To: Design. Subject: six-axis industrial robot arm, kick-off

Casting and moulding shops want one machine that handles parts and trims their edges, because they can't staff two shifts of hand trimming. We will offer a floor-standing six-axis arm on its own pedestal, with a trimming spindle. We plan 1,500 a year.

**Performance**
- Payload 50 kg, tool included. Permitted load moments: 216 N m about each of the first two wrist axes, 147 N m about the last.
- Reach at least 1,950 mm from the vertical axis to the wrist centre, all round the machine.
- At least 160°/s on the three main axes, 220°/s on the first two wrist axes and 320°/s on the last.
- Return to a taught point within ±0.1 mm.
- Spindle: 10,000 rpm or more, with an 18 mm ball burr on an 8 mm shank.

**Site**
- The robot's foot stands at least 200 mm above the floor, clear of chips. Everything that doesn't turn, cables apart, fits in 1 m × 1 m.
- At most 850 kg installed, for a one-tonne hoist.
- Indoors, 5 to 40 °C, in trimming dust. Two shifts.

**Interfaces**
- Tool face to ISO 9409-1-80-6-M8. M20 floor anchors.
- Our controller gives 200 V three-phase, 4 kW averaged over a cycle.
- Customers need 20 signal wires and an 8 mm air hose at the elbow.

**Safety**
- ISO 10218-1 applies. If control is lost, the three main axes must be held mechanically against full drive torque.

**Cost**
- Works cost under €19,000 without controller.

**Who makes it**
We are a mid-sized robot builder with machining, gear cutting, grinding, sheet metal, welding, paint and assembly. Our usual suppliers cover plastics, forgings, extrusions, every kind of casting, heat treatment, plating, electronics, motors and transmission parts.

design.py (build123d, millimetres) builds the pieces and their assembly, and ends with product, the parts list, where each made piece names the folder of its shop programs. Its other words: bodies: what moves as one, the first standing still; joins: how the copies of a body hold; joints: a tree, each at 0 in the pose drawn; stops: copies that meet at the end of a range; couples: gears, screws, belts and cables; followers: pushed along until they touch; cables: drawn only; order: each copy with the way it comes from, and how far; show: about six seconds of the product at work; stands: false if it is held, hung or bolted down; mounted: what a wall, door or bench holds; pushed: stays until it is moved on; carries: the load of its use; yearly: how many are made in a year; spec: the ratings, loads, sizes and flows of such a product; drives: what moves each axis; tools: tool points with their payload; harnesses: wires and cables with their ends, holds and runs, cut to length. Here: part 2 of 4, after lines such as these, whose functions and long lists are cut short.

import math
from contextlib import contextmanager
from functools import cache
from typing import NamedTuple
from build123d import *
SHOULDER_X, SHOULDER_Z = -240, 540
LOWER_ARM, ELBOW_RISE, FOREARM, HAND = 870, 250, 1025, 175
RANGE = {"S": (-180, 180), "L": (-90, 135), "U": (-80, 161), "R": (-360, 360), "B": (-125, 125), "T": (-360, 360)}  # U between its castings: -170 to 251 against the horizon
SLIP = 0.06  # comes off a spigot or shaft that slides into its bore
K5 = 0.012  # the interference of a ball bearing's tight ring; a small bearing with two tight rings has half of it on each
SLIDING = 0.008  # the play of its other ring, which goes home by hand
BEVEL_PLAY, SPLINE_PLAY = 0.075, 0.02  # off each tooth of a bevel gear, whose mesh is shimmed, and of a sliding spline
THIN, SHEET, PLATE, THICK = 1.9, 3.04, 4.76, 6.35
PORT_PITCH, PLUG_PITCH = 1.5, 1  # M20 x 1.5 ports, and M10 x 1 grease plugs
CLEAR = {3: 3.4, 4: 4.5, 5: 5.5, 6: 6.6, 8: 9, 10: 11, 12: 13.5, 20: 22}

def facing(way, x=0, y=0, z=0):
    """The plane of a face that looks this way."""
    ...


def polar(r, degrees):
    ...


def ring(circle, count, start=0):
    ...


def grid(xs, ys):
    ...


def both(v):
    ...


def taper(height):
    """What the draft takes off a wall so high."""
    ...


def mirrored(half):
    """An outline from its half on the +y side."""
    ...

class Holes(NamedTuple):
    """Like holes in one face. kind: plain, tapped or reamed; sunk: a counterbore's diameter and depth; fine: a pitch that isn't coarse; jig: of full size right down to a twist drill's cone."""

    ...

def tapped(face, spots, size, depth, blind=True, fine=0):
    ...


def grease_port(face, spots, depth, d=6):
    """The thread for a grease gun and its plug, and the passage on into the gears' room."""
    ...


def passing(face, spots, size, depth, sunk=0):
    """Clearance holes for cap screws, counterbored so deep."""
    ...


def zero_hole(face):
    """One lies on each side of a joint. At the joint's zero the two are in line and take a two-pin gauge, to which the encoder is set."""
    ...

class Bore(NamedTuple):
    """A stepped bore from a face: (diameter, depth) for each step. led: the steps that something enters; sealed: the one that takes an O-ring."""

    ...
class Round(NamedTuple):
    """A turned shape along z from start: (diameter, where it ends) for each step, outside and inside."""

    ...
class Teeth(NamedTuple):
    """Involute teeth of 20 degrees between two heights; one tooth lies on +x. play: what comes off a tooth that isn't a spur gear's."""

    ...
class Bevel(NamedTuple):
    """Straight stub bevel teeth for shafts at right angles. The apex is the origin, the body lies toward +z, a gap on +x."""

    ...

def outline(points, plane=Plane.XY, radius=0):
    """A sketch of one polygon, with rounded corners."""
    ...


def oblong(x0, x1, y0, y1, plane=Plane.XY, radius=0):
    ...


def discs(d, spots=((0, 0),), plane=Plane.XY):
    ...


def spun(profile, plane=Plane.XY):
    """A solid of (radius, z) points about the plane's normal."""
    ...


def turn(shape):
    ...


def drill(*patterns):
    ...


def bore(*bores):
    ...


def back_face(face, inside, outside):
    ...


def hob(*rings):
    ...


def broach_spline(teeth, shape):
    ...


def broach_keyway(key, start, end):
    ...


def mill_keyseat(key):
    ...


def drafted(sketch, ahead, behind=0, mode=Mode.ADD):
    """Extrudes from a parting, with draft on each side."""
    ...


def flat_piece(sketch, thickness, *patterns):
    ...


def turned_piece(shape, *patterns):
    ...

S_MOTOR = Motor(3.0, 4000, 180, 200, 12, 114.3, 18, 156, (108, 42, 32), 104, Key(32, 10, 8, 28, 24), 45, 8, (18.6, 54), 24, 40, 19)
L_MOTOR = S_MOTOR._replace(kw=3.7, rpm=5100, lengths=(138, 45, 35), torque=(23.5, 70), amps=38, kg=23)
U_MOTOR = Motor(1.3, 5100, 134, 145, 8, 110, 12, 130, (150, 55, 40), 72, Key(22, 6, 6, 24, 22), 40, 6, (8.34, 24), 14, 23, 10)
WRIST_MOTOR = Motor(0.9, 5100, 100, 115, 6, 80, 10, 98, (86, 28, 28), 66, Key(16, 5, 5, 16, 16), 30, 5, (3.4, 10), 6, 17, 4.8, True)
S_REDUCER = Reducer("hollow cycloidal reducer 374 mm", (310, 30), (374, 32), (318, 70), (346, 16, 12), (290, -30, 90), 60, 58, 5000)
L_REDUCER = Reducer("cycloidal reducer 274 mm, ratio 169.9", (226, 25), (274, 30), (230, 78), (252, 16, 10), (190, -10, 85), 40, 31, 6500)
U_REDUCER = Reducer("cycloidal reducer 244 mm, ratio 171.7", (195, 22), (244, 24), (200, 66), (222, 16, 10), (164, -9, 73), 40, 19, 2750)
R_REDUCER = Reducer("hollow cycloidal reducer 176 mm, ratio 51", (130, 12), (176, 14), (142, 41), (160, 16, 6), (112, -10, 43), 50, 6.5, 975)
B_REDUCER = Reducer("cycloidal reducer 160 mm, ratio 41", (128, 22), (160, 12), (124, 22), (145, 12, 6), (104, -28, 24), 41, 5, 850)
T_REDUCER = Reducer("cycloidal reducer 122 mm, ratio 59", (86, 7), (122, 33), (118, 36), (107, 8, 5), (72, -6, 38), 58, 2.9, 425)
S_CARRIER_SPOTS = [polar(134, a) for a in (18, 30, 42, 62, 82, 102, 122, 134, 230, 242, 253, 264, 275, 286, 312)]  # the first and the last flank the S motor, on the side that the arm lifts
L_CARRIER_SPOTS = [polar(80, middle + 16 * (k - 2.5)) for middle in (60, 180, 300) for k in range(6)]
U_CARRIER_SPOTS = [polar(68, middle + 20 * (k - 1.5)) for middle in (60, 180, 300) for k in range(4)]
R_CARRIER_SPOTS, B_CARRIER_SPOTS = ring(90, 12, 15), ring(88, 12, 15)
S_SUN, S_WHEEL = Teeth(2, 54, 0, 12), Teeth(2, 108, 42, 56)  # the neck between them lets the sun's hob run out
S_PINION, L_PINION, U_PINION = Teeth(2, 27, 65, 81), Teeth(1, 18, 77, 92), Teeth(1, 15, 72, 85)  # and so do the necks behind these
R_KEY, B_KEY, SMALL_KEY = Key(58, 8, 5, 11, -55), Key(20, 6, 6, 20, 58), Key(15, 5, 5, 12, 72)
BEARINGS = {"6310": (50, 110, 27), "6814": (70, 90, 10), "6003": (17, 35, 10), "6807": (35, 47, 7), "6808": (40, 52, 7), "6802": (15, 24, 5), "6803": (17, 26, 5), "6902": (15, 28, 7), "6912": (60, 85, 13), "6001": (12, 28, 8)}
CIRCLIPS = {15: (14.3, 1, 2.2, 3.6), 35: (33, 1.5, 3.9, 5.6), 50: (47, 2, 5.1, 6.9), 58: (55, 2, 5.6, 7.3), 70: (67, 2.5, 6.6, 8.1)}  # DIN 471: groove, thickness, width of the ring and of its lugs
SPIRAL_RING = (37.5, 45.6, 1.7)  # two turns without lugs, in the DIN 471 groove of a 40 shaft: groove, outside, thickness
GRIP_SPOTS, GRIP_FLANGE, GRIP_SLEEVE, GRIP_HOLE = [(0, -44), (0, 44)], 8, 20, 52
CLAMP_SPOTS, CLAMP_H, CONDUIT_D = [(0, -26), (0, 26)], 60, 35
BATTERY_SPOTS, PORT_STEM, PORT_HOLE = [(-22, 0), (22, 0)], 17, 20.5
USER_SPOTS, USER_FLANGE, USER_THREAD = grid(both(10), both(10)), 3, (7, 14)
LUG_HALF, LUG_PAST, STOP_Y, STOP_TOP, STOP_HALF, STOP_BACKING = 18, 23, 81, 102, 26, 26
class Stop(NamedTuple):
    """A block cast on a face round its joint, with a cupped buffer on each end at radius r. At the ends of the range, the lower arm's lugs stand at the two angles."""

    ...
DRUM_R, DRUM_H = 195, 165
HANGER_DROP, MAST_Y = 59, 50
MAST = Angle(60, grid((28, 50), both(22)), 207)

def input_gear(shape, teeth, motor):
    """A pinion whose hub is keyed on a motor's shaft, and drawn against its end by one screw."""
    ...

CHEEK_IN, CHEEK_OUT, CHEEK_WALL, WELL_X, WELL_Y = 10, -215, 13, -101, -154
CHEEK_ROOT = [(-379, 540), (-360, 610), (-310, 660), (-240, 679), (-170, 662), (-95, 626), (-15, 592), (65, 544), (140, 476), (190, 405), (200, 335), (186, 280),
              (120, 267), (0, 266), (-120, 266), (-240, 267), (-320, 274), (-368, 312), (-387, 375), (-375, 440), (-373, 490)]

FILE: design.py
CHEEK_FACE = [(-369, 540), (-352, 604), (-304, 652), (-240, 669), (-174, 653), (-102, 616), (-32, 574), (28, 524), (78, 464), (104, 400), (110, 345), (100, 302),
              (60, 287), (-20, 284), (-120, 286), (-220, 298), (-285, 318), (-322, 352), (-336, 398), (-345, 448), (-361, 492)]
CHEEK_CROWN = [(CHEEK_IN, 0), (-35, 0.115), (-80, 0.23), (-125, 0.345), (-160, 0.45), (-187, 0.58), (-207, 0.78), (CHEEK_OUT, 1)]  # y, share of the way from root to face
SKIRT_R, SKIRT_Z, DECK_R, DECK_FOOT, DECK_Z = 189, 220, 210, 272, 305
HEAD_SEAT_Z = DRUM_H + S_REDUCER.carrier[2]
RECESS_R, L_ADAPTER_Y, ADAPTER_T = 121, -67, 25
S_MOTOR_ANGLE, S_MOTOR_Z = -15, 350
S_MOTOR_AT = polar(S_WHEEL.radius + S_PINION.radius, S_MOTOR_ANGLE)
HEAD_PADS = [facing("-Y", -142, -222, 294), facing("-Y", 170, -210, 294)]  # seats of the transport brackets
PAD_SIZE = (78, 40)
HEAD_MOUNT = facing("-Y", 17, CHEEK_OUT - 4, 386)
HEAD_PORT, HEAD_PORT_D = (-122, 392), 58
HEAD_GRIP = facing("+Y", 0, 180, 395)
GRIP_PLATE_SPOTS = grid([-58], both(18))
DOG_R, DOG_HALF, DOG_FLANK = 247, 14, 15  # of the S stop, under the cheek's front; at the stop its flank is parallel to the anvil
HEAD_BOSS = facing("+Z", -94, WELL_Y - 12, 633)  # on the cheek's ridge
L_LUGS = (-90, -60)  # round the lower arm's hub, from its top backward
L_INNER, L_OUTER = facing("+Y", SHOULDER_X, CHEEK_IN, SHOULDER_Z), facing("-Y", SHOULDER_X, L_ADAPTER_Y, SHOULDER_Z)
S_MOTOR_FACE = facing("+Z", *S_MOTOR_AT, S_MOTOR_Z)
HEAD_S_SEAT = Bore(facing("-Z", z=HEAD_SEAT_Z - 5), [(S_REDUCER.carrier[0] + SLIP, 5), (228, 40), (70, DECK_Z - HEAD_SEAT_Z + 5)], sealed=2)
S_POCKET_FLOOR = 12  # under the input gear, over the carrier's seat
HEAD_MOTOR_SEAT = Bore(S_MOTOR_FACE, [(S_MOTOR.pilot, 6), (BEARINGS["6310"][1] + 2 * SLIDING, 46.5), (96, 52), (66, S_MOTOR_Z - HEAD_SEAT_Z - S_POCKET_FLOOR)], led=(0, 1))
HEAD_L_SEAT = Bore(L_INNER, [(L_REDUCER.pilot[0], 27)], sealed=0)
HEAD_ADAPTER_SEAT = Bore(L_OUTER, [(130, 8)])
HEAD_CARRIER_HOLES = passing(facing("+Z", z=DECK_Z), S_CARRIER_SPOTS, 12, DECK_Z - HEAD_SEAT_Z, 22)
HEAD_S_MOTOR_TAPS = tapped(S_MOTOR_FACE, S_MOTOR.spots, 12, 26)
HEAD_MAST_TAPS = tapped(facing("+Z", 0, MAST_Y, DECK_Z).rotated((0, 0, 90)), MAST.spots, 6, 10)
HEAD_TIE_TAP = tapped(facing("+Z", 166, 92, DECK_Z), [(0, 0)], 5, 12)
HEAD_LEAD_TAP = tapped(facing("-Y", -167, CHEEK_OUT, 420), [(0, 0)], 5, 10)  # for the tie of the L encoder's lead
HEAD_CASE_TAPS = tapped(L_INNER, L_REDUCER.spots, 10, 23)
L_STOP = Stop(L_INNER, 165, (L_LUGS[1] - RANGE["L"][0], 360 + L_LUGS[0] - RANGE["L"][1]))
L_STOP_END = 24  # the block's end walls, which take the buffers' studs
HEAD_BOSS_TAP = tapped(HEAD_BOSS, [(0, 0)], 8, 12)
HEAD_ZEROS = [zero_hole(facing("+Y", 0, SKIRT_R, 236)), zero_hole(facing("-X", SHOULDER_X - 140, -6, SHOULDER_Z))]  # of S and L
HEAD_GREASE = grease_port(facing("+Z", z=DECK_Z), [(-60, 72)], 16)  # inlet of the S gears and reducer
HEAD_GREASE_WAY = Holes(L_OUTER, [(0, 102)], 6, 52)  # from the L adapter's inlet to the reducer
HEAD_POST_TAPS = tapped(HEAD_GRIP, [(y, -x) for x, y in GRIP_PLATE_SPOTS], 8, 14)
HEAD_L_MOTOR_TAPS = tapped(L_OUTER, L_MOTOR.spots, 12, 25)
HEAD_ADAPTER_TAPS = tapped(L_OUTER, ring(L_MOTOR.circle, 2), 6, 14)
HEAD_PAD_TAPS = [tapped(pad, grid(both(24), [0]), 12, 18) for pad in HEAD_PADS]
HEAD_MOUNT_TAPS = tapped(HEAD_MOUNT, grid(both(35), both(20)), 12, CHEEK_WALL + 4, False)


def cheek_section(y, share, inset=0):
    points = [Vector(a[0], y, a[1]) * (1 - share) + Vector(b[0], y, b[1]) * share for a, b in zip(CHEEK_ROOT, CHEEK_FACE)]
    inward = [Vector(0, 1, 0).cross(points[(k + 1) % len(points)] - points[k - 1]).normalized() for k in range(len(points))]
    points = [p + n * inset for p, n in zip(points, inward)]
    count = len(points)
    way = lambda k: (points[(k + 1) % count] - points[k - 1]) / 2
    return Wire([Edge.make_spline([points[(k + i) % count] for i in range(4)], [way(k), way((k + 3) % count)], parameters=[0, 1, 2, 3], scale=False) for k in range(1, count, 3)])


def motor_pad():
    with BuildSketch() as pad:
        Circle(76)
        for turned in both(45):
            SlotCenterToCenter(S_MOTOR.circle, 34, rotation=turned)
        fillet([v for v in pad.vertices() if 75 < Vector(v).length < 77 and abs(v.Y) > 1], 16)
        with Locations(*(Vector(spot) - Vector(S_MOTOR_AT) for spot in (S_CARRIER_SPOTS[0], S_CARRIER_SPOTS[-1]))):
            Circle(13, mode=Mode.SUBTRACT)
    return pad.sketch


@cache
def head_deck():
    with BuildPart() as deck:
        add(spun([(0, SKIRT_Z), (SKIRT_R - 3, SKIRT_Z), (SKIRT_R, SKIRT_Z + 3), (SKIRT_R, DECK_FOOT - 12), (DECK_R, DECK_FOOT), (DECK_R, DECK_Z - 5), (DECK_R - 5, DECK_Z), (0, DECK_Z)], Plane.XY.rotated((0, 0, 90))))
        with BuildSketch(S_MOTOR_FACE):
            add(motor_pad())
        extrude(amount=DECK_FOOT + 8 - S_MOTOR_Z)
        extrude(oblong(-32, 32, 44, 100, HEAD_GRIP, 8), -26)
        root = SKIRT_R - 12
        dog = mirrored([(-DOG_R, DOG_HALF), (-root, DOG_HALF + (DOG_R - root) * math.tan(math.radians(DOG_FLANK)))])
        extrude(outline(dog, Plane.XY.offset(SKIRT_Z + 4), 3), DECK_FOOT + 14 - SKIRT_Z)
    return deck.part


@cache
def head_blank():
    with BuildPart() as blank:
        add(Solid.make_loft([cheek_section(*row) for row in CHEEK_CROWN]))
        extrude(oblong(WELL_X, 300, WELL_Y, 100, Plane.XY.offset(DECK_Z - 10), 24), 400, mode=Mode.SUBTRACT)
        add(head_deck())
        for pad in HEAD_PADS:
            extrude(oblong(*both(PAD_SIZE[0] / 2), *both(PAD_SIZE[1] / 2), pad, 7), -90, taper=-2)
        extrude(discs(26, HEAD_MOUNT_TAPS.spots, HEAD_MOUNT), -6, taper=-25)
        extrude(oblong(-11, 11, -12, 10, HEAD_BOSS, 5), -26)
        drafted(L_STOP.root(), STOP_TOP - CHEEK_IN)
    return blank.part


def head_stop_pocket():
    """Cores the L stop's block out from the cheek's hollow, so that it freezes with the cheek"""
    mouth = Pos(0, -STOP_BACKING, 0) * L_STOP.root(flank=CHEEK_WALL, end=L_STOP_END, radius=8)
    with BuildPart() as pocket:
        drafted(mouth, STOP_BACKING + STOP_TOP - CHEEK_IN - CHEEK_WALL)
        fillet(pocket.faces().sort_by(Axis.Y)[-1].edges(), 4)
    return pocket.part


@cache
def head_room():
    """The hollow of the cheek, open to the well behind it."""
    rows = [(CHEEK_IN - CHEEK_WALL, 0.04), (-70, 0.2), (-135, 0.37), (-176, 0.55), (-195, 0.76), (CHEEK_OUT + CHEEK_WALL, 0.96)]
    with BuildPart() as room:
        add(Solid.make_loft([cheek_section(y, share, CHEEK_WALL) for y, share in rows]))
        extrude(discs(2 * (RECESS_R + CHEEK_WALL) + 2, plane=L_INNER), -240, mode=Mode.SUBTRACT)
        extrude(L_STOP.root(24), -STOP_BACKING, mode=Mode.SUBTRACT)
        add(head_stop_pocket())
        extrude(oblong(-DECK_R - 4, 300, -300, 100, Plane.XY.offset(DECK_Z)), -100, mode=Mode.SUBTRACT)
        extrude(oblong(WELL_X + 8, 300, WELL_Y + 8, 100, radius=24), 800, mode=Mode.SUBTRACT)
    return room.part


def head_recess():
    """The shoulder motor's recess, and the room for the reducer's gears behind it."""
    seat, mouth = L_ADAPTER_Y - CHEEK_IN, CHEEK_OUT - CHEEK_IN
    return spun([(0, mouth - 6), (RECESS_R + 3, mouth - 6), (RECESS_R + 3, mouth - 1), (RECESS_R, mouth + 3), (RECESS_R - 2, seat + 3), (111, seat + 3), (110, seat), (61, seat),
                 (61, seat + 13), (40, seat + 13), (40, seat + 19), (82, seat + 19), (88, seat + 25), (88, -24), (109, -24), (109, 6), (0, 6)], L_INNER)


def head_skirt_room():
    return spun([(0, SKIRT_Z - 1), (SKIRT_R - 12, SKIRT_Z - 1), (SKIRT_R - 13, HEAD_SEAT_Z - 10), (SKIRT_R - 18, HEAD_SEAT_Z - 5), (0, HEAD_SEAT_Z - 5)])


def head_port():
    return spun([(0, -20), (HEAD_PORT_D / 2 - 1, -20), (HEAD_PORT_D / 2, 6), (0, 6)], facing("-Y", HEAD_PORT[0], CHEEK_OUT, HEAD_PORT[1]))


def make_head():
    with BuildPart() as head:
        add(head_blank())
        for room in (head_room(), head_recess(), head_skirt_room(), head_port()):
            add(room, mode=Mode.SUBTRACT)
        bore(HEAD_S_SEAT, HEAD_MOTOR_SEAT, HEAD_L_SEAT, HEAD_ADAPTER_SEAT)
        drill(HEAD_CARRIER_HOLES, HEAD_S_MOTOR_TAPS, HEAD_MAST_TAPS, HEAD_TIE_TAP, HEAD_CASE_TAPS, HEAD_POST_TAPS, HEAD_L_MOTOR_TAPS, HEAD_ADAPTER_TAPS, *HEAD_PAD_TAPS, HEAD_MOUNT_TAPS)
        drill(*HEAD_GREASE, HEAD_GREASE_WAY, *L_STOP.taps, HEAD_BOSS_TAP, HEAD_LEAD_TAP, *HEAD_ZEROS)
    return head.part


# ================================================================ L and U axes: adapters and input gears, z from the motor's flange
L_SEAL, U_SEAL, SEAL_Z = (50, 68, 8), (42, 60, 7), 10
L_ADAPTER = Round(0, [(228, ADAPTER_T), (130 - SLIP, ADAPTER_T + 6)], [(L_MOTOR.pilot, 6), (L_SEAL[1], SEAL_Z + L_SEAL[2]), (58, ADAPTER_T + 6)])
U_ADAPTER = Round(0, [(170, ADAPTER_T), (100 - SLIP, ADAPTER_T + 6)], [(U_MOTOR.pilot, 6), (U_SEAL[1], SEAL_Z + U_SEAL[2]), (50, ADAPTER_T + 6)])
L_INPUT = Round(7, [(L_SEAL[0], 54), (15.3, L_PINION.start), (L_PINION.tip, L_PINION.end)], [(L_MOTOR.key.shaft, L_MOTOR.shaft), (CLEAR[8], L_PINION.end)])
U_INPUT = Round(7, [(U_SEAL[0], 49), (12.3, U_PINION.start), (U_PINION.tip, U_PINION.end)], [(U_MOTOR.key.shaft, U_MOTOR.shaft), (CLEAR[6], U_PINION.end)])
U_INLET_R = 76
L_INLET, U_INLET = grease_port(facing("-Z"), HEAD_GREASE_WAY.spots, ADAPTER_T), grease_port(facing("-Z"), [(0, U_INLET_R)], ADAPTER_T)


def adapter_holes(motor):
    return [passing(facing("-Z"), motor.spots, motor.screw, ADAPTER_T), passing(facing("-Z"), ring(motor.circle, 2), 6, ADAPTER_T, 7)]


def make_l_adapter():
    return turned_piece(L_ADAPTER, *adapter_holes(L_MOTOR), *L_INLET)


def make_u_adapter():
    return turned_piece(U_ADAPTER, *adapter_holes(U_MOTOR), *U_INLET)


def make_l_input_gear():
    return input_gear(L_INPUT, L_PINION, L_MOTOR)


def make_u_input_gear():
    return input_gear(U_INPUT, U_PINION, U_MOTOR)


# ================================================================ Lower arm: the L axis is y, the U axis lies LOWER_ARM above it
ARM_SKIRT_Y, ARM_SEAT_Y, ARM_NEAR, ARM_PARTING, ARM_MOUTH_Y, ARM_WALL = 60, 95, 112, 126, 226, 9  # depths
ARM_ROWS = [(-60, -95, 90, 214), (0, -140, 98, 216), (70, -158, 96, 217), (170, -152, 92, 218), (320, -141, 88, 216), (500, -134, 88, 211), (720, -133, 91, 208), (LOWER_ARM, -114, 96, 208)]  # z, front, back, far side
ARM_CORE_FOOT, ARM_CORE_TOP = 60, LOWER_ARM - 30  # the hollow runs on into the bulge beside the elbow hub
ARM_APRON = [(-140, 222), (-155, 215), (-224, -108), (-100, -88)]  # a web that shields the harness's loop
ARM_HUBS = [(0, 143, L_REDUCER, 28), (LOWER_ARM, 122, U_REDUCER, 20)]  # z, radius, reducer, floor
MOUTH_R, MOUTH_RIM, HUB_RELIEF = 93, 113, 104
HUB_COVER_SPOTS, ARM_COVER_SPOTS = ring(206, 6, 30), ring(86, 4, 45)
ARM_DISH_R, ARM_DISH_FLOOR = 47, 8  # the cover's boss is dished from within, which keeps the cast wall even
ARM_COVER_FACE, ARM_COVER_D, ARM_WINDOW_D = facing("-Y", -27, ARM_NEAR - 6, 548), 104, 64
U_LUGS, U_STOP_R, LUG_Y = (90, 50), 144, ARM_SKIRT_Y
ARM_LUGS = [(0, angle, 128, L_STOP.r) for angle in L_LUGS] + [(LOWER_ARM, angle, 110, U_STOP_R) for angle in U_LUGS]  # z, angle, radius of its root and of its buffer
ARM_LUG_TAPS = tapped(facing("-Y", y=LUG_Y), [polar(L_STOP.r - 6, -angle) for angle in L_LUGS], 8, 14)
ARM_SEATS = [Bore(facing("-Y", 0, ARM_SEAT_Y - 5, z), [(unit.carrier[0] + SLIP, 5)]) for z, _, unit, _ in ARM_HUBS]
ARM_L_HOLES = passing(facing("+Y", 0, ARM_SEAT_Y + 30, 0), L_CARRIER_SPOTS, 12, 30, 5)
ARM_U_HOLES = passing(facing("+Y", 0, ARM_SEAT_Y + 22, LOWER_ARM), U_CARRIER_SPOTS, 12, 22, 7)
ARM_MOUTH_TAPS = [tapped(facing("+Y", 0, ARM_MOUTH_Y, z), HUB_COVER_SPOTS, 6, 12) for z in (0, LOWER_ARM)]
ARM_FIXTURE_TAPS = [tapped(facing("+Y", 0, ARM_SEAT_Y + floor, z), [(0, 0)], 20, floor - 8, False, PORT_PITCH) for z, _, _, floor in ARM_HUBS]  # the casting is held by these, which are then plugged for good
ARM_OUTLETS = [grease_port(facing("+X", r - 0.5, ARM_SEAT_Y + 7, z), [(0, 0)], r - 47, 8.5) for z, r, _, _ in ARM_HUBS]  # from behind each reducer to the back of its hub
ARM_ZEROS = [zero_hole(facing("-X", 1 - ARM_HUBS[0][1], 76)), zero_hole(facing("+X", ARM_HUBS[1][1] - 1, 76, LOWER_ARM))]  # of L and U
ARM_EARTH_TAP = tapped(ARM_FIXTURE_TAPS[0].face, [(0, 36)], 5, 11)  # on the floor of the shoulder hub
ARM_COVER_TAPS = tapped(ARM_COVER_FACE, ARM_COVER_SPOTS, 5, ARM_DISH_FLOOR, False)
GRIP_TAPS = tapped(Plane.XY.offset(THICK), GRIP_SPOTS, 6, THICK, False)
HUB_COVER_TAP, GRIP_SLOT = GRIP_TAPS._replace(spots=GRIP_SPOTS[1:]), 32


def arm_section(z, front, back, far, wall=0):
    x0, x1, y0, y1 = front + wall, back - wall, ARM_NEAR + wall, far - wall
    with BuildSketch(Plane.XY.offset(z)) as section:
        Polygon((x0 + 0.5, y0), (x1 - 0.5, y0), (x1, ARM_PARTING), (x1 - 18, y1), (x0 + 22, y1), (x0, ARM_PARTING), align=None)
        fillet(section.vertices().group_by(Axis.Y)[-1], 38 - wall)
        fillet(section.vertices().group_by(Axis.Y)[0], 12.5 - wall)
    return section.sketch


@cache
def lower_arm_blank():
    with BuildPart() as blank:
        loft([arm_section(*row) for row in ARM_ROWS])
        for z, r, unit, _ in ARM_HUBS:
            inner = unit.body[0] / 2 + 4
            add(spun([(0, ARM_SEAT_Y + 8), (HUB_RELIEF / 2 - 4, ARM_SEAT_Y + 8), (HUB_RELIEF / 2 + 1, ARM_SEAT_Y - 5), (inner, ARM_SEAT_Y - 5), (inner + 2, ARM_SKIRT_Y), (r - 5, ARM_SKIRT_Y), (r - 2, ARM_SKIRT_Y + 3), (r, ARM_PARTING),
                      (MOUTH_RIM + 3, ARM_MOUTH_Y - 5), (MOUTH_RIM, ARM_MOUTH_Y), (0, ARM_MOUTH_Y)], facing("+Y", z=z)))
        for z, angle, root, r in ARM_LUGS:
            drafted(oblong(root, r + LUG_PAST, *both(LUG_HALF + taper(ARM_PARTING - STOP_Y)), Plane(facing("+Y", 0, ARM_PARTING, z).location * Rot(0, 0, angle)), 2.5), 0, ARM_PARTING - LUG_Y)
        drafted(outline(ARM_APRON, facing("-Y", y=ARM_PARTING), 6), 5, 6)
        drafted(outline([(-118, 62), (-163, 62), (-194, 30), (-178, 4), (-118, 4)], facing("-Y", y=ARM_PARTING), 6), 22)
        extrude(oblong(64, 88, 76, 132, facing("-Y", y=ARM_NEAR + 4), 6), 9, taper=10)  # a pad beside the lugs
        extrude(discs(ARM_COVER_D + 4, plane=ARM_COVER_FACE), -8, taper=-30)
    return blank.part


@cache
def lower_arm_room():
    with BuildPart() as room:
        loft([arm_section(*row, ARM_WALL) for row in ARM_ROWS])
        extrude(oblong(-200, 200, 0, 300, Plane.XY.offset(ARM_CORE_FOOT)), ARM_CORE_TOP - ARM_CORE_FOOT, mode=Mode.INTERSECT)
        for z, r, _, floor in ARM_HUBS:
            y = ARM_SEAT_Y + floor
            add(spun([(0, y), (r - 20, y), (r - 14, y + 8), (MOUTH_RIM - 8, ARM_MOUTH_Y - 32), (MOUTH_R, ARM_MOUTH_Y - 18), (MOUTH_R, ARM_MOUTH_Y + 5), (0, ARM_MOUTH_Y + 5)], facing("+Y", z=z)))
        extrude(discs(2 * ARM_DISH_R, plane=ARM_COVER_FACE.offset(-ARM_DISH_FLOOR)), -ARM_WALL, taper=-30)
        extrude(discs(ARM_WINDOW_D, plane=ARM_COVER_FACE.offset(5)), -30)
    return room.part


def make_lower_arm():
    with BuildPart() as arm:
        add(lower_arm_blank())
        add(lower_arm_room(), mode=Mode.SUBTRACT)
        bore(*ARM_SEATS)
        drill(ARM_L_HOLES, ARM_U_HOLES, *ARM_MOUTH_TAPS, *ARM_FIXTURE_TAPS, ARM_COVER_TAPS, ARM_LUG_TAPS, ARM_EARTH_TAP, *ARM_OUTLETS[0], *ARM_OUTLETS[1], *ARM_ZEROS)
    return arm.part


def arm_cover_outline():
    return discs(ARM_COVER_D) - discs(CLEAR[5], ARM_COVER_SPOTS)


def hub_cover_outline():  # one of two halves, which close round the laid harness
    return discs(2 * MOUTH_RIM - 2) - discs(CLEAR[6], HUB_COVER_SPOTS) - discs(GRIP_HOLE) - oblong(*both(MOUTH_RIM), -MOUTH_RIM, 0.2)


def grip_plate_outline():  # the harness is laid in through its slot
    return outline(mirrored([(32, 56), (-30, 56), (-72, 30)]), radius=14) - discs(CLEAR[8], GRIP_PLATE_SPOTS) - discs(GRIP_HOLE) - oblong(0, GRIP_HOLE, *both(GRIP_SLOT / 2))


def make_arm_cover():
    return flat_piece(arm_cover_outline(), THIN)


def make_hub_cover():
    return flat_piece(hub_cover_outline(), THICK, HUB_COVER_TAP)


def make_grip_plate():
    return flat_piece(grip_plate_outline(), THICK, GRIP_TAPS)


# ================================================================ Elbow casing: the U axis is y, the forearm leaves toward -x
CASING_IN, CASING_OUT, CASING_WALL, CUP_R, U_ADAPTER_Y = 22, -130, 12, 127, -47
GEARBOX_FRONT, GEARBOX_BACK, GEARBOX_R = -265, -135, 91
GEAR_CENTRES = 66
WRIST_MOTOR_ANGLE = {"R": 270, "B": 142, "T": 38}  # round the forearm, from +y toward +z
WRIST_MOTOR_AT = {axis: polar(GEAR_CENTRES, angle) for axis, angle in WRIST_MOTOR_ANGLE.items()}
CASING_FLANK = [(-70, -102), (-240, 78), (-250, 222), (-150, 222), (-55, 140), (40, 60)]

CASING_RIBS, CASING_RIB_Y, CASING_HORNS, CASING_HORN_Z = (-218, -177), -118, (-248, -214), 376
CASING_PORTS = [(-177, 172), (-178, 136), (-165, 97)]  # air, spare air, user wires
CASING_GRIP = facing("+Y", -135, 150, 188)
STAY_ANGLE, STAY_R, STAY_TOP, STAY_LENGTH, STAY_HALF, STAY_BEND = 56, 139, 220, 96, 22, 5
STAY_SPOTS = grid([STAY_R], both(11))
GUARD_ANGLE, GUARD_AT, GUARD_SPOTS = 16, (-92, 140), grid([0], both(10))
U_INNER, U_OUTER, CASING_SIDE = facing("+Y", y=CASING_IN), facing("-Y", y=U_ADAPTER_Y), facing("-Y", y=CASING_OUT)
CASING_FRONT, CASING_REAR = facing("-X", GEARBOX_FRONT, 0, ELBOW_RISE), facing("+X", GEARBOX_BACK, 0, ELBOW_RISE)
STAY_FACE = Plane(U_INNER.location * Rot(0, 0, -STAY_ANGLE))
GUARD_FACE = Plane(CASING_SIDE.location * Pos(GUARD_AT) * Rot(0, 0, GUARD_ANGLE))
CASING_U_SEAT, CASING_ADAPTER_SEAT = Bore(U_INNER, [(U_REDUCER.pilot[0], 24)], sealed=0), Bore(U_OUTER, [(100, 7)])
CASING_R_SEAT = Bore(CASING_FRONT, [(R_REDUCER.pilot[0], 14)])
# The T shaft's bearing slides into the floor of the gears' room, and a retainer holds it; its screws lie between the motors
GEAR_FLOOR, RETAINER_SEAT, RETAINER, RETAINER_SPOTS = 29, 27, (30, 52), ring(43, 3, 30)
CASING_DRIVE = facing("-X", GEARBOX_BACK, 0, ELBOW_RISE)
CASING_BEARING_SEAT = Bore(CASING_DRIVE.offset(GEAR_FLOOR), [(RETAINER[1] + 1, GEAR_FLOOR - RETAINER_SEAT), (BEARINGS["6003"][1] + SLIDING, 12), (29, 13)], led=(1,))
CASING_RETAINER_TAPS = tapped(CASING_DRIVE.offset(RETAINER_SEAT), RETAINER_SPOTS, 3, 7)
CASING_MOTOR_SEATS = [Bore(Plane(CASING_REAR.location * Pos(at)), [(WRIST_MOTOR.pilot, 6)]) for at in WRIST_MOTOR_AT.values()]
NOSE_Z = {"R": 84, "B": 66}  # the noses of the two long pinions run in a 6902 each, so far from their motors' flanges
CASING_NOSE_SEATS = [Bore(seat.face.offset(-z), [(BEARINGS["6902"][1] + SLIDING, 8)]) for seat, z in zip(CASING_MOTOR_SEATS, NOSE_Z.values())]
CASING_WRIST_TAPS = [tapped(seat.face, WRIST_MOTOR.spots, 6, 12) for seat in CASING_MOTOR_SEATS]
CASING_U_TAPS, CASING_R_TAPS = tapped(U_INNER, U_REDUCER.spots, 10, 19), tapped(CASING_FRONT, R_REDUCER.spots, 6, 13)
CASING_MOTOR_TAPS, CASING_ADAPTER_TAPS = tapped(U_OUTER, ring(U_MOTOR.circle, 4), 8, 21), tapped(U_OUTER, ring(U_MOTOR.circle, 2, 45), 6, 14)
U_STOP = Stop(U_INNER, U_STOP_R, (U_LUGS[0] - RANGE["U"][0], 360 + U_LUGS[1] - RANGE["U"][1]))
CASING_ZEROS = [zero_hole(facing("+X", CUP_R, 8)), zero_hole(facing("+Y", GEARBOX_FRONT + 12, GEARBOX_R, ELBOW_RISE))]  # of U and R
CASING_GREASE = grease_port(facing("+Y", 0, 105, ELBOW_RISE), [(-196, -6), (-160, -41)], 56)  # inlet and outlet of the wrist drive's gears
CASING_GREASE_WAY = Holes(U_OUTER, [polar(U_INLET_R, 135)], 6, 47)  # from the U adapter's inlet to the reducer
CASING_POST_TAPS, CASING_STAY_TAPS = tapped(CASING_GRIP, GRIP_PLATE_SPOTS, 8, 14), tapped(STAY_FACE, STAY_SPOTS, 6, 12)
CASING_PORT_TAPS = tapped(CASING_SIDE.offset(4), CASING_PORTS[:2], 20, CASING_WALL + 4, False, PORT_PITCH)
CASING_USER_HOLE = Holes(Plane(CASING_PORT_TAPS.face.location * Pos(CASING_PORTS[2])), [(0, 0)], PORT_HOLE, CASING_PORT_TAPS.depth)
CASING_USER_TAPS = tapped(CASING_USER_HOLE.face, USER_SPOTS, 3, 7)
CASING_CLIP_TAPS = tapped(CASING_PORT_TAPS.face, [(-137, 4), (-137, 44), (-155, 171)], 5, 8)  # for the user's cable clips
CASING_GUARD_TAPS = tapped(GUARD_FACE, GUARD_SPOTS, 4, 9)
CASING_RIB_TAPS = tapped(facing("-Y", y=CASING_RIB_Y), grid(CASING_RIBS, range(240, 289, 16)), 8, 12)
CASING_TIE_TAP = tapped(Plane(Rot(0, 162, 0) * Pos(0, 0, CUP_R) * Rot(1.58, 0, 0) * Pos(0, -115)), [(0, 0)], 5, 9, False)
CASING_HORN_TAPS = tapped(facing("+Z", z=CASING_HORN_Z), grid(CASING_HORNS, both(22)), 8, 16)


def gearbox_section(x, share=1):
    half = [(95, 0), (92, 105), (-14, 105), (-117, 56), (-119, 0)]
    with BuildSketch(facing("+X", x, 0, ELBOW_RISE)) as section:
        Polygon(*[(-y * share, z * share) for z, y in mirrored(half)], align=None)
        fillet([v for v in section.vertices() if abs(v.X) > 1], 16 * share)
    return section.sketch


@cache
def casing_blank():
    with BuildPart() as blank:
        drafted(outline(CASING_FLANK, Plane.XZ, 34), -CASING_OUT, CASING_IN)
        fillet(faces().sort_by(Axis.Y)[0].edges(), 14)
        add(spun([(0, CASING_OUT), (CUP_R - 6, CASING_OUT), (CUP_R - 3.5, CASING_OUT + 3), (CUP_R, 0), (CUP_R - 0.6, CASING_IN), (0, CASING_IN)], facing("+Y")))
        drafted(oblong(110, STAY_R + 12, *both(STAY_HALF + 1), STAY_FACE.offset(-CASING_IN), 8), CASING_IN, 8)
        extrude(oblong(-58, 60, CUP_R + 2, 300, facing("+X", GEARBOX_BACK), 3), 260, mode=Mode.SUBTRACT)  # room for the roll motor
        loft([gearbox_section(GEARBOX_BACK), gearbox_section(-208), gearbox_section(-232, 0.7)], ruled=True)
        add(spun([(0, 0), (GEARBOX_R - 2, 0), (GEARBOX_R, -3), (GEARBOX_R, -70), (0, -70)], CASING_FRONT))
        add(spun([(0, -110), (30, -106), (42, -96), (42, -60), (0, -60)], CASING_MOTOR_SEATS[0].face))
        for x in CASING_RIBS:  # equipment mounts
            extrude(oblong(x - 9, x + 9, 230, 298, facing("-Y", y=CASING_RIB_Y), 8), -50, taper=-6)
        for x in CASING_HORNS:
            extrude(outline([(x - 9, 0), (x - 7, -36), (x + 7, -36), (x + 9, 0), (x + 7, 36), (x - 7, 36)], facing("+Z", z=CASING_HORN_Z), 5), -52)
        extrude(outline([(-206, 196), (-206, 90), (-165, 62), (-136, 90), (-150, 196)], CASING_SIDE.offset(4), 20), -6, taper=-30)
        drafted(oblong(-211, -175, -224, -152, facing("+Y"), 12), CASING_GRIP.origin.Y)
        extrude(oblong(-145, -129, -5, 53, CASING_CLIP_TAPS.face, 7), -12, taper=-10)
        drafted(U_STOP.root(), STOP_TOP - CASING_IN)
    return blank.part


def casing_cup():
    """The elbow motor's cup, and the room for the reducer's gears behind it."""
    y = U_ADAPTER_Y
    return spun([(0, CASING_OUT - 6), (CUP_R - 11, CASING_OUT - 6), (CUP_R - 14, y + 6), (CUP_R - 20, y + 14), (92, y + 14), (86, y), (46, y), (46, y + 12), (32, y + 12), (32, y + 17), (58, y + 17),
                 (60, y + 30), (75, y + 33), (75, 1), (94, 1), (94, CASING_IN + 6), (0, CASING_IN + 6)], facing("+Y"))


@cache
def casing_gear_room():
    floor = GEARBOX_FRONT - GEARBOX_BACK + GEAR_FLOOR
    with BuildPart() as room:
        add(spun([(0, 6), (61, 6), (61, -24), (52, -34), (52, floor + 2), (50, floor), (0, floor)], CASING_FRONT))
        for seat in CASING_NOSE_SEATS:  # the bosses round the noses' bearings
            add(spun([(0, 2), (19.5, 2), (19.5, -11), (12, -17), (0, -17)], seat.face), mode=Mode.SUBTRACT)
        for seat, r, depth in zip(CASING_MOTOR_SEATS, (31, 34, 37), (*NOSE_Z.values(), 56)):
            add(spun([(0, 10), (r, 10), (r, 2 - depth), (r - 2, -depth), (0, -depth)], seat.face))
    return room.part


@cache
def casing_wire_room():
    """The hollow behind the user ports, open toward the motors."""
    with BuildPart() as room:
        extrude(outline([(-100, -50), (-226, 84), (-231, 192), (-148, 192), (-148, 116), (-60, 116)], facing("-Y", y=CASING_IN - CASING_WALL), 10), CASING_IN - CASING_OUT - 2 * CASING_WALL)
        extrude(discs(2 * CUP_R, plane=U_INNER), -200, mode=Mode.SUBTRACT)
        extrude(U_STOP.root(14), -STOP_BACKING, mode=Mode.SUBTRACT)
        extrude(oblong(-64, 60, 136, 300, facing("+X", -300), 12), 200, mode=Mode.SUBTRACT)
        extrude(oblong(-113, -70, 132, 176, facing("+X", -170), 10), 150)
    return room.part


def make_casing():
    with BuildPart() as casing:
        add(casing_blank())
        for room in (casing_cup(), casing_gear_room(), casing_wire_room()):
            add(room, mode=Mode.SUBTRACT)
        bore(CASING_U_SEAT, CASING_ADAPTER_SEAT, CASING_R_SEAT, CASING_BEARING_SEAT, *CASING_MOTOR_SEATS, *CASING_NOSE_SEATS)
        drill(*CASING_WRIST_TAPS, CASING_U_TAPS, CASING_R_TAPS, CASING_MOTOR_TAPS, CASING_ADAPTER_TAPS, *U_STOP.taps, CASING_POST_TAPS, CASING_STAY_TAPS)
        drill(CASING_PORT_TAPS, CASING_GUARD_TAPS, CASING_RIB_TAPS, CASING_HORN_TAPS, CASING_TIE_TAP, *CASING_GREASE, CASING_GREASE_WAY)
        drill(CASING_USER_HOLE, CASING_USER_TAPS, CASING_CLIP_TAPS, CASING_RETAINER_TAPS, *CASING_ZEROS)
    return casing.part


def make_cable_stay():
    """An angle whose long leg, toward -z, takes the cable ties."""
    with BuildPart() as stay:
        with BuildSketch(Plane.XZ) as side:
            Polygon((STAY_R - 12, 0), (STAY_TOP, 0), (STAY_TOP, -STAY_LENGTH), (STAY_TOP + PLATE, -STAY_LENGTH), (STAY_TOP + PLATE, PLATE), (STAY_R - 12, PLATE), align=None)
            fillet(side.vertices().sort_by_distance((STAY_TOP + PLATE, PLATE, 0))[0], STAY_BEND + PLATE)
            fillet(side.vertices().sort_by_distance((STAY_TOP, 0, 0))[0], STAY_BEND)
        extrude(amount=STAY_HALF, both=True)
        drill(passing(Plane.XY.offset(PLATE), STAY_SPOTS, 6, PLATE))
    return stay.part


def lead_guard_outline():
    return outline(mirrored([(118, 24), (26, 24), (20, 20), (-8, 20)]), radius=3) - discs(CLEAR[4], GUARD_SPOTS)


def make_lead_guard():
    return flat_piece(lead_guard_outline(), PLATE)


# ================================================================ Wrist drive in the casing: z from the motors' flanges toward the wrist
PINIONS = {"T": Teeth(1.5, 44, 33, 45), "B": Teeth(1.5, 38, 51, 63), "R": Teeth(1.5, 32, 69, 81)}
WHEELS = {axis: teeth._replace(count=round(2 * GEAR_CENTRES / teeth.module) - teeth.count) for axis, teeth in PINIONS.items()}
PINION_SHAPES = {axis: Round(6, [(28, t.start), (t.tip, t.end)], [(WRIST_MOTOR.key.shaft, WRIST_MOTOR.shaft), (CLEAR[5], t.end)]) for axis, t in PINIONS.items()}
for axis, z in NOSE_Z.items():  # a collar and a journal, with the screw's head inside
    start, outer, inner = PINION_SHAPES[axis]
    journal, _, width = BEARINGS["6902"]
    PINION_SHAPES[axis] = Round(start, [*outer, (journal + 3, z), (journal + K5, z + width)], [*inner, (9.5, z + width)])
R_GEAR = Round(WHEELS["R"].start, [(WHEELS["R"].tip, WHEELS["R"].end)], [(R_KEY.shaft, WHEELS["R"].end)])
B_GEAR = Round(WHEELS["B"].start, [(WHEELS["B"].tip, WHEELS["B"].end), (40.5, 73)], [(31, 73)])
T_GEAR = Round(RETAINER_SEAT, [(25.5, WHEELS["T"].start), (WHEELS["T"].tip, WHEELS["T"].end)], [(17 + 2 * K5, WHEELS["T"].end)])  # slides on over its key, between the shaft's shoulder and the bearing
T_GEAR_HOLES = Holes(Plane.XY.offset(T_GEAR.end), RETAINER_SPOTS, 8, T_GEAR.end - WHEELS["T"].start)  # the retainer's screws go in through these
T_KEY = SMALL_KEY._replace(shaft=17, middle=36)
B_SPLINES = [Teeth(1, 33, 48, 63, SPLINE_PLAY), Teeth(1, 33, 676, 694, SPLINE_PLAY)]
T_SPLINE = Teeth(1, 13, 646, 664, SPLINE_PLAY)
B_FRONT_BEARING, T_FRONT_BEARING, END_PLAY = 612, 625, 0.2  # a 6807 in the forearm's shaft carrier, and a 6803 in the B tube
ROOT_SEAL, CARRIER_SEAL = (38, 62, 7), (35, 52, 7)  # on ground tracks of the B tube, which enters them in a fitting sleeve; they keep the forearm dry
B_TUBE = Round(48, [(35, 49.4), (CIRCLIPS[35][0], 51), (35, 63), (30.4, 73), (35 + K5 / 2, 80), (38.1, 168), (ROOT_SEAL[0], 188), (38.1, B_FRONT_BEARING - END_PLAY), (35 - SLIDING, 663), (30.4, 676), (35 - SLIP, 694)],
               [(25.4, T_FRONT_BEARING), (26 - K5, T_FRONT_BEARING + 6), (26.5, 694)])
TUBE_SEAL = (19, 25.4, 3.2)  # 3/4 x 1 x 1/8 inch, on a ground track of the T shaft; it keeps the casing's grease out of the B tube
T_SHAFT = Round(17, [(17 + K5, 45), (19.05, 47), (TUBE_SEAL[0], 57), (19.05, T_FRONT_BEARING - END_PLAY), (17 - SLIDING, 633), (10.4, 646), (15, 664)])
B_COUPLING, T_COUPLING = Round(0, [(44, 65)], [(31, 65)]), Round(0, [(22, 74)], [(11, 74)])  # pressed on the bevel shafts; T engages 11 before B
B_COUPLING_GREASE_WAY = Holes(facing("+X", 22, 0, 37), [(0, 0)], 5, 7)


def make_r_pinion():
    return input_gear(PINION_SHAPES["R"], PINIONS["R"], WRIST_MOTOR)


def make_b_pinion():
    return input_gear(PINION_SHAPES["B"], PINIONS["B"], WRIST_MOTOR)


def make_t_pinion():
    return input_gear(PINION_SHAPES["T"], PINIONS["T"], WRIST_MOTOR)


def keyed_gear(shape, teeth, key, *patterns):
    with BuildPart() as gear:
        turn(shape)
        drill(*patterns)
        hob(teeth)
        broach_keyway(key, shape.start, shape.end)
    return gear.part


def make_r_gear():
    return keyed_gear(R_GEAR, WHEELS["R"], R_KEY)


def make_t_gear():
    return keyed_gear(T_GEAR, WHEELS["T"], T_KEY, T_GEAR_HOLES)


def retainer_outline():
    return discs(RETAINER[1]) - discs(RETAINER[0]) - discs(CLEAR[3], RETAINER_SPOTS)


def make_retainer():
    return flat_piece(retainer_outline(), THIN)


def make_b_gear():
    with BuildPart() as gear:
        turn(B_GEAR)
        hob(WHEELS["B"])
        broach_spline(B_SPLINES[0], B_GEAR)
    return gear.part


def make_b_drive_tube():
    with BuildPart() as tube:
        turn(B_TUBE)
        hob(*B_SPLINES)
    return tube.part


def make_t_drive_shaft():
    with BuildPart() as shaft:
        turn(T_SHAFT)
        hob(T_SPLINE)
        mill_keyseat(T_KEY)
    return shaft.part


def coupling(shape, spline, *patterns):
    with BuildPart() as sleeve:
        turn(shape)
        broach_spline(spline, shape)
        drill(*patterns)
    return sleeve.part


def make_b_coupling():
    return coupling(B_COUPLING, B_SPLINES[1], B_COUPLING_GREASE_WAY)


def make_t_coupling():
    return coupling(T_COUPLING, T_SPLINE)


# ================================================================ Forearm and wrist housing: z from the wrist centre back toward the elbow, y up
FOREARM_FRONT, FOREARM_FLANGE = 265, 15
FOREARM_SEAT = FOREARM + GEARBOX_FRONT - R_REDUCER.carrier[2]
FOREARM_ROOT = FOREARM_SEAT + 1.5
FOREARM_SIDE = [(74.5, FOREARM_FRONT), (74.5, 281), (57, 283), (57, 574), (63, 592), (63, 622), (71, 690), (71, FOREARM_ROOT)]
FOREARM_HOLLOW = [(45, FOREARM_FRONT - 6), (45, 290), (49, 300), (49, 580), (54, 600), (54, 625), (59, 680), (27, 690), (27, FOREARM_ROOT + 6)]
HOUSING_SPOTS = ring(134, 8, 22.5)
WRIST_BASE_SPOTS = [polar(60, a + half) for a in (-30, 0, 30, 90) for half in (0, 180)]
FOREARM_PAD = facing("+Y", 0, 74, 622)
FOREARM_SEATS = [Bore(facing("+Z", z=FOREARM_ROOT), [(R_REDUCER.carrier[0] + SLIP, 1.5), (ROOT_SEAL[1], 10)], led=(0, 1)), Bore(facing("-Z", z=FOREARM_FRONT), [(98, FOREARM_FLANGE)])]
# The steel carrier's rim is H7/t6 in the aluminium, and stays tight when warm; that fit closes its bearing seat by the other half of K5
SHAFT_CARRIER = Round(261, [(62, 271), (98.1, FOREARM_FRONT + FOREARM_FLANGE)], [(CARRIER_SEAL[1], 269), (BEARINGS["6807"][1] - K5 / 2, 278), (43, FOREARM_FRONT + FOREARM_FLANGE)])
FOREARM_ROOT_TAPS = tapped(facing("+Z", z=FOREARM_SEAT), R_CARRIER_SPOTS, 8, 20)
FOREARM_FLANGE_HOLES = passing(facing("-Z", z=FOREARM_FRONT), HOUSING_SPOTS, 8, FOREARM_FLANGE)
FOREARM_BACK_FACE = (facing("+Z", z=FOREARM_FRONT + FOREARM_FLANGE), 119, 152)  # under the screws' heads
FOREARM_PAD_TAPS = tapped(FOREARM_PAD, CLAMP_SPOTS, 6, 12)
WRIST_FLANGE, WRIST_FLANGE_T = 150, 13
WRIST_HOUSING = Round(146.5, [(70 - SLIP, WRIST_FLANGE), (136, 176), (150, 250), (146, 254), (150, FOREARM_FRONT), (98 - SLIP, 270)], [(49, 176), (86, 270)])
HOUSING_TAPS = [tapped(facing("+Z", z=FOREARM_FRONT), HOUSING_SPOTS, 8, 18), tapped(facing("-Z", z=WRIST_FLANGE), WRIST_BASE_SPOTS, 8, 20)]
HOUSING_TIE_TAP = tapped(facing("+Y", 0, 75, 259), [(0, 0)], 5, 12)
HOUSING_GREASE = grease_port(facing("+X", 75, 0, 212), grid([0], both(24)), 33)  # inlet and outlet of the couplings' room
FOREARM_ZERO = zero_hole(facing("+X", 71, 0, 705))


def softened(side, radius):
    """A solid of revolution whose inner corners are blended."""
    with BuildPart() as solid:
        with BuildSketch(Plane.XZ) as half:
            Polygon((0, side[0][1]), *side, (0, side[-1][1]), align=None)
            fillet([v for v in half.vertices() if side[0][1] + 1 < v.Y < side[-1][1] - 1], radius)
        revolve(axis=Axis.Z)
    return solid.part


@cache
def forearm_blank():
    with BuildPart() as blank:
        add(softened(FOREARM_SIDE, 3))
        extrude(oblong(-14, 14, -35, 35, FOREARM_PAD, 6), -18, taper=-3)
    return blank.part


def forearm_room():
    return softened(FOREARM_HOLLOW, 5)


def make_forearm():
    with BuildPart() as forearm:
        add(forearm_blank())
        add(forearm_room(), mode=Mode.SUBTRACT)
        bore(*FOREARM_SEATS)
        back_face(*FOREARM_BACK_FACE)
        drill(FOREARM_ROOT_TAPS, FOREARM_FLANGE_HOLES, FOREARM_PAD_TAPS, FOREARM_ZERO)
    return forearm.part


def make_wrist_housing():
    return turned_piece(WRIST_HOUSING, *HOUSING_TAPS, HOUSING_TIE_TAP, *HOUSING_GREASE)


def make_shaft_carrier():
    return turned_piece(SHAFT_CARRIER)


# ================================================================ Wrist base and body: the B axis is y, the flange lies toward -x
BARREL_R, BARREL_NEAR, BARREL_FAR = 52, 37, 44  # depths
CROSS_X, T_SEAT_X, T_RING_R = -84, -118, 70
FORK_IN, FORK_NEAR_IN, FORK_NEAR, FORK_FAR, FORK_R = BARREL_FAR + 2, -BARREL_NEAR - 2, -64, 72, 82
FORK_SEAL = (60, 75, 8)  # in the near cheek, between its bearing and the air
GEAR_COVER = mirrored([(75, 0), (73, 40), (45, 69), (-45, 69), (-100, 49), (T_SEAT_X + 1, 28), (T_SEAT_X, 0)])
GEAR_COVER_H, GEAR_COVER_SEAT, GEAR_COVER_DRAFT = 26, 8, 6
GEAR_COVER_SPOTS = mirrored([(57, 40), (-6, 59), (-92, 40)])
CARTRIDGE_SPOTS, CROSS_SPOTS, CROSS_FLANGE = ring(50, 6, 30), ring(48, 6, 30), (56, 6)
WRIST_SPUR, IDLER = Teeth(1.5, 28, 70, 80), Teeth(1.5, 38, 70, 80)
IDLER_ANGLE = 180 - math.degrees(math.acos(-CROSS_X / 2 / (WRIST_SPUR.radius + IDLER.radius)))
IDLER_AT = polar(WRIST_SPUR.radius + IDLER.radius, IDLER_ANGLE)
WRIST_BASE_BORES = [Bore(facing("+X", WRIST_FLANGE), [(70, 5), (BEARINGS["6808"][1] + SLIDING, 106.5), (49.5, 128), (40, 138)], led=(0, 1)), Bore(facing("+Y", y=BARREL_FAR), [(72, 31), (56, 66)]), Bore(facing("-Y", y=-BARREL_NEAR), [(40, 16)])]
WRIST_BASE_HOLES = passing(facing("+X", WRIST_FLANGE), WRIST_BASE_SPOTS, 8, WRIST_FLANGE_T)
WRIST_BACK_FACE = (facing("-X", WRIST_FLANGE - WRIST_FLANGE_T), 105, 138)
WRIST_BASE_B_TAPS, WRIST_BASE_T_TAPS = tapped(WRIST_BASE_BORES[1].face, B_CARRIER_SPOTS, 6, 13), tapped(WRIST_BASE_BORES[2].face, CARTRIDGE_SPOTS, 4, 10)
FORK_B_SEAT = Bore(facing("+Y", y=FORK_FAR), [(B_REDUCER.pilot[0], FORK_FAR - FORK_IN + 1)])
FORK_BEARING_SEAT = Bore(facing("-Y", y=FORK_NEAR), [(BEARINGS["6912"][1] - K5, BEARINGS["6912"][2]), (FORK_SEAL[1], 22), (68, FORK_NEAR_IN - FORK_NEAR + 1)], led=(0, 1))
FORK_CROSS_SEAT = Bore(facing("-Y", CROSS_X, FORK_NEAR), [(CROSS_FLANGE[0] + 0.5, CROSS_FLANGE[1]), (40, 86)], led=(0, 1))
FORK_T_SEAT = Bore(facing("-X", T_SEAT_X), [(T_REDUCER.pilot[0], 8), (42, 30)])
FORK_B_TAPS, FORK_T_TAPS = tapped(FORK_B_SEAT.face, B_REDUCER.spots, 6, 14), tapped(FORK_T_SEAT.face, T_REDUCER.spots, 5, 12)
FORK_CROSS_TAPS = tapped(FORK_CROSS_SEAT.face.offset(-CROSS_FLANGE[1]), CROSS_SPOTS, 4, 12)
FORK_COVER_TAPS, FORK_IDLER_TAP = tapped(FORK_BEARING_SEAT.face, GEAR_COVER_SPOTS, 5, 10), tapped(FORK_BEARING_SEAT.face, [IDLER_AT], 5, 17)._replace(sunk=(9, 4))
GEAR_COVER_HOLES = passing(Plane.XY.offset(GEAR_COVER_H), GEAR_COVER_SPOTS, 5, GEAR_COVER_H, GEAR_COVER_H - GEAR_COVER_SEAT)
B_COVER = Round(0, [(160, 6), (132, 28)], [(B_REDUCER.body[0] + 0.2, 20), (0, 28)])
# Grease for B goes in at the wrist base, through the reducer and out at the B cover; for T, in at the far cheek, through the reducer and out at the tool flange
B_COVER_GREASE = tapped(Plane.XY.offset(B_COVER.end), [(0, 0)], 10, 8, False, PLUG_PITCH)
WRIST_BASE_GREASE, FORK_GREASE = grease_port(facing("-Z", z=-BARREL_R), [(0, 0)], 26), grease_port(FORK_B_SEAT.face, [(-92, 0)], 52)
# The spur gears have their inlet and outlet in the gear cover's upper edge, one on each side of the idler
GEAR_COVER_EDGES = [Plane(Pos(x, y) * Rot(0, 0, turned) * Rot(GEAR_COVER_DRAFT - 90, 0, 0) * Pos(0, -13)) for x, y, turned in ((14, 69, 0), (-72.5, 59, 20))]
GEAR_COVER_INLET, GEAR_COVER_OUTLET = grease_port(GEAR_COVER_EDGES[0], [(0, 0)], 42), tapped(GEAR_COVER_EDGES[1], [(0, 0)], 10, 10, fine=PLUG_PITCH)
WRIST_BASE_ZERO = zero_hole(facing("+Z", z=BARREL_R))
FORK_ZEROS = [zero_hole(facing("+Z", 0, 58, FORK_R)), zero_hole(facing("+Z", T_SEAT_X + 6.5, 0, T_RING_R))]  # of B and T
B_COVER_HOLES = passing(Plane.XY.offset(6), B_REDUCER.spots, 6, 6)


@cache
def wrist_base_blank():
    with BuildPart() as blank:
        extrude(discs(2 * BARREL_R, plane=facing("+Y", y=-BARREL_NEAR)), BARREL_NEAR + BARREL_FAR)
        extrude(outline(mirrored([(36, 0), (35, 35), (0, 36), (-35, 35), (-36, 0)]), facing("+X"), 24), WRIST_FLANGE - 5)
        add(spun([(0, 0), (68, 0), (68, -WRIST_FLANGE_T - 1), (50, -WRIST_FLANGE_T - 3), (30, -WRIST_FLANGE_T - 14), (0, -WRIST_FLANGE_T - 14)], facing("+X", WRIST_FLANGE)))
    return blank.part


def make_wrist_base():
    with BuildPart() as base:
        add(wrist_base_blank())
        bore(*WRIST_BASE_BORES)
        back_face(*WRIST_BACK_FACE)
        drill(WRIST_BASE_HOLES, WRIST_BASE_B_TAPS, WRIST_BASE_T_TAPS, *WRIST_BASE_GREASE, WRIST_BASE_ZERO)
    return base.part


@cache
def wrist_body_blank():
    with BuildPart() as blank:
        extrude(outline(GEAR_COVER, facing("-Y", y=FORK_NEAR), 14), FORK_NEAR - FORK_NEAR_IN - 2)
        with BuildSketch(facing("+Y", y=FORK_FAR)):
            Circle(FORK_R)
            Polygon(*mirrored([(0, 60), polar(FORK_R - 0.5, 112), (-110, 42), (-113, 0)]), align=None)
        extrude(amount=FORK_IN - FORK_FAR - 2)
        extrude(outline(mirrored([(FORK_IN, 0), (FORK_IN + 2, 90), (FORK_NEAR_IN - 2, 90), (FORK_NEAR_IN, 0)]), facing("+X")), 130, both=True, mode=Mode.SUBTRACT)
        extrude(outline(mirrored([(-54, 0), (-55, 10), (-92, 48), (-108, 34), (-110, 0)]), facing("+Y"), 6), FORK_IN + 6, both=True)  # the bridge
        add(spun([(0, 0), (T_RING_R, 0), (T_RING_R, -13), (14, -59), (0, -59)], FORK_T_SEAT.face))
        split(bisect_by=facing("-Y", y=FORK_NEAR), keep=Keep.BOTTOM)
    return blank.part


def make_wrist_body():
    with BuildPart() as body:
        add(wrist_body_blank())
        bore(FORK_B_SEAT, FORK_BEARING_SEAT, FORK_CROSS_SEAT, FORK_T_SEAT)
        drill(FORK_B_TAPS, FORK_T_TAPS, FORK_CROSS_TAPS, FORK_COVER_TAPS, FORK_IDLER_TAP, *FORK_GREASE, *FORK_ZEROS)
    return body.part


@cache
def gear_cover_blank():
    with BuildPart() as blank:
        extrude(outline(GEAR_COVER, radius=14), GEAR_COVER_H, taper=GEAR_COVER_DRAFT)
        extrude(outline([(30, GEAR_COVER_H), (80, 10), (80, 40), (30, 40)], Plane.XZ), 80, both=True, mode=Mode.SUBTRACT)
        fillet([e for e in blank.edges() if e.bounding_box().min.Z > 5], 3)
        extrude(oblong(-9, 5, *both(23), Plane.XY.offset(GEAR_COVER_H), 3), 1, taper=30)  # the pattern's number pad
    return blank.part


@cache
def gear_cover_room():
    with BuildPart() as room:
        extrude(outline(mirrored([(29, 24), (-36, 63), (-60, 55), (-109, 17)]), Plane.XY.offset(-4), 14), GEAR_COVER_H, taper=3)
        extrude(discs(78, plane=Plane.XY.offset(-4)), 11, taper=5)
        extrude(discs(11, [(CROSS_X + x, y) for x, y in CROSS_SPOTS if x < -1], Plane.XY.offset(-4)), 11, taper=5)
    return room.part


def make_gear_cover():
    with BuildPart() as cover:
        add(gear_cover_blank())
        add(gear_cover_room(), mode=Mode.SUBTRACT)
        drill(GEAR_COVER_HOLES, *GEAR_COVER_INLET, GEAR_COVER_OUTLET)
    return cover.part


def make_b_cover():
    return turned_piece(B_COVER, B_COVER_HOLES, B_COVER_GREASE)


# ================================================================ Wrist gears: z from the apex of each bevel pair
MITRE, B_BEVEL_PINION, B_BEVEL_WHEEL = Bevel(2.5, 14, 14), Bevel(2.5, 18, 27), Bevel(2.5, 27, 18)
# Each bevel gear has a shim, picked to set its mounting distance, behind a ring or shank that slides; a second, picked to suit, closes the stack
SHIM = 0.5  # nominal
SHIMS = {15: (15.3, 19), 20: (20.3, 28), 24: (21, 23.8), 28: (24, 27.8), 52: (49, 51.8), 70: (48, 69.7)}  # by the shaft or bore that centres it: inside, outside
SPLINE_PRESS = -0.01
B_PINION_SPLINE, T_PINION_SPLINE = B_SPLINES[0]._replace(start=160, end=178, play=SPLINE_PRESS), T_SPLINE._replace(start=192, end=210, play=SPLINE_PRESS)
B_COUPLING_Z, T_COUPLING_Z = 150, 182
B_BEVEL_SHANK = Round(34, [(40, 39), (45, 44), (40 + K5, 54), (39.5, 136), (40 + K5, 146), (SPIRAL_RING[0], 147.85), (40 - SLIP, B_COUPLING_Z), (30.4, 160), (35, 178)], [(21, 173), (24 - K5, 178)])
B_BEVEL_NOSE = (BEARINGS["6802"][1] + SLIDING, 33 + SHIM)  # seat of the inner shaft's front bearing
B_WHEEL_SHANK = Round(24, [(62, 29), (30, 42 - SHIM), (20 - 0.02, 78 - SHIM)])
T_BEVEL_SHANK = Round(19, [(19, 28), (15 + K5, 34), (15 - SLIDING, 178 + SHIM), (CIRCLIPS[15][0], 179.1 + SHIM), (15 - SLIP, T_COUPLING_Z), (10.4, 192), (15 - SLIP, 210)])
CROSS_SHANK = Round(19, [(19, 24), (15 + K5, 32), (15 - SLIDING, 80 + SHIM), (CIRCLIPS[15][0], 81.1 + SHIM), (15 - SLIP, 84)])
T_INPUT_SHANK = Round(19, [(21, 26 - SHIM), (15 - 0.02, 49 - SHIM)])
T_INPUT_KEY = SMALL_KEY._replace(middle=35)
B_WHEEL_TAP, T_INPUT_TAP = tapped(Plane.XY.offset(B_WHEEL_SHANK.end), [(0, 0)], 6, 12), tapped(Plane.XY.offset(T_INPUT_SHANK.end), [(0, 0)], 5, 9)
CARTRIDGE = Round(24, [(40 - 0.04, BARREL_NEAR), (60 + K5, 64)], [(28 + SLIDING, 31 + SHIM), (24, 57), (28 - K5, 64)])
CARTRIDGE_MIDDLE = (CARTRIDGE.start + CARTRIDGE.end) / 2
CARTRIDGE_HOLES = passing(Plane.XY.offset(CARTRIDGE.end), CARTRIDGE_SPOTS, 4, CARTRIDGE.end - BARREL_NEAR)
CROSS_CARTRIDGE = CARTRIDGE._replace(outer=[(CARTRIDGE.outer[0][0], CARTRIDGE.end - CROSS_FLANGE[1]), (CROSS_FLANGE[0], CARTRIDGE.end)])
CROSS_CARTRIDGE_HOLES = passing(CARTRIDGE_HOLES.face, CROSS_SPOTS, 4, CROSS_FLANGE[1])
SUPPORT_RING, IDLER_WASHER = (15.1, 21, 1.5), (5.3, 15, 1.2)  # each bears on a bearing's inner ring alone
SPUR_SHAPE = Round(CARTRIDGE.end + SUPPORT_RING[2], [(30, WRIST_SPUR.start), (WRIST_SPUR.tip, WRIST_SPUR.end)], [(15, WRIST_SPUR.end)])
# The idler's bearing is held both ways: its outer ring between a shoulder and a circlip, its inner ring between the stud's collar and the washer
IDLER_BEARING_END = IDLER.start + BEARINGS["6001"][2]
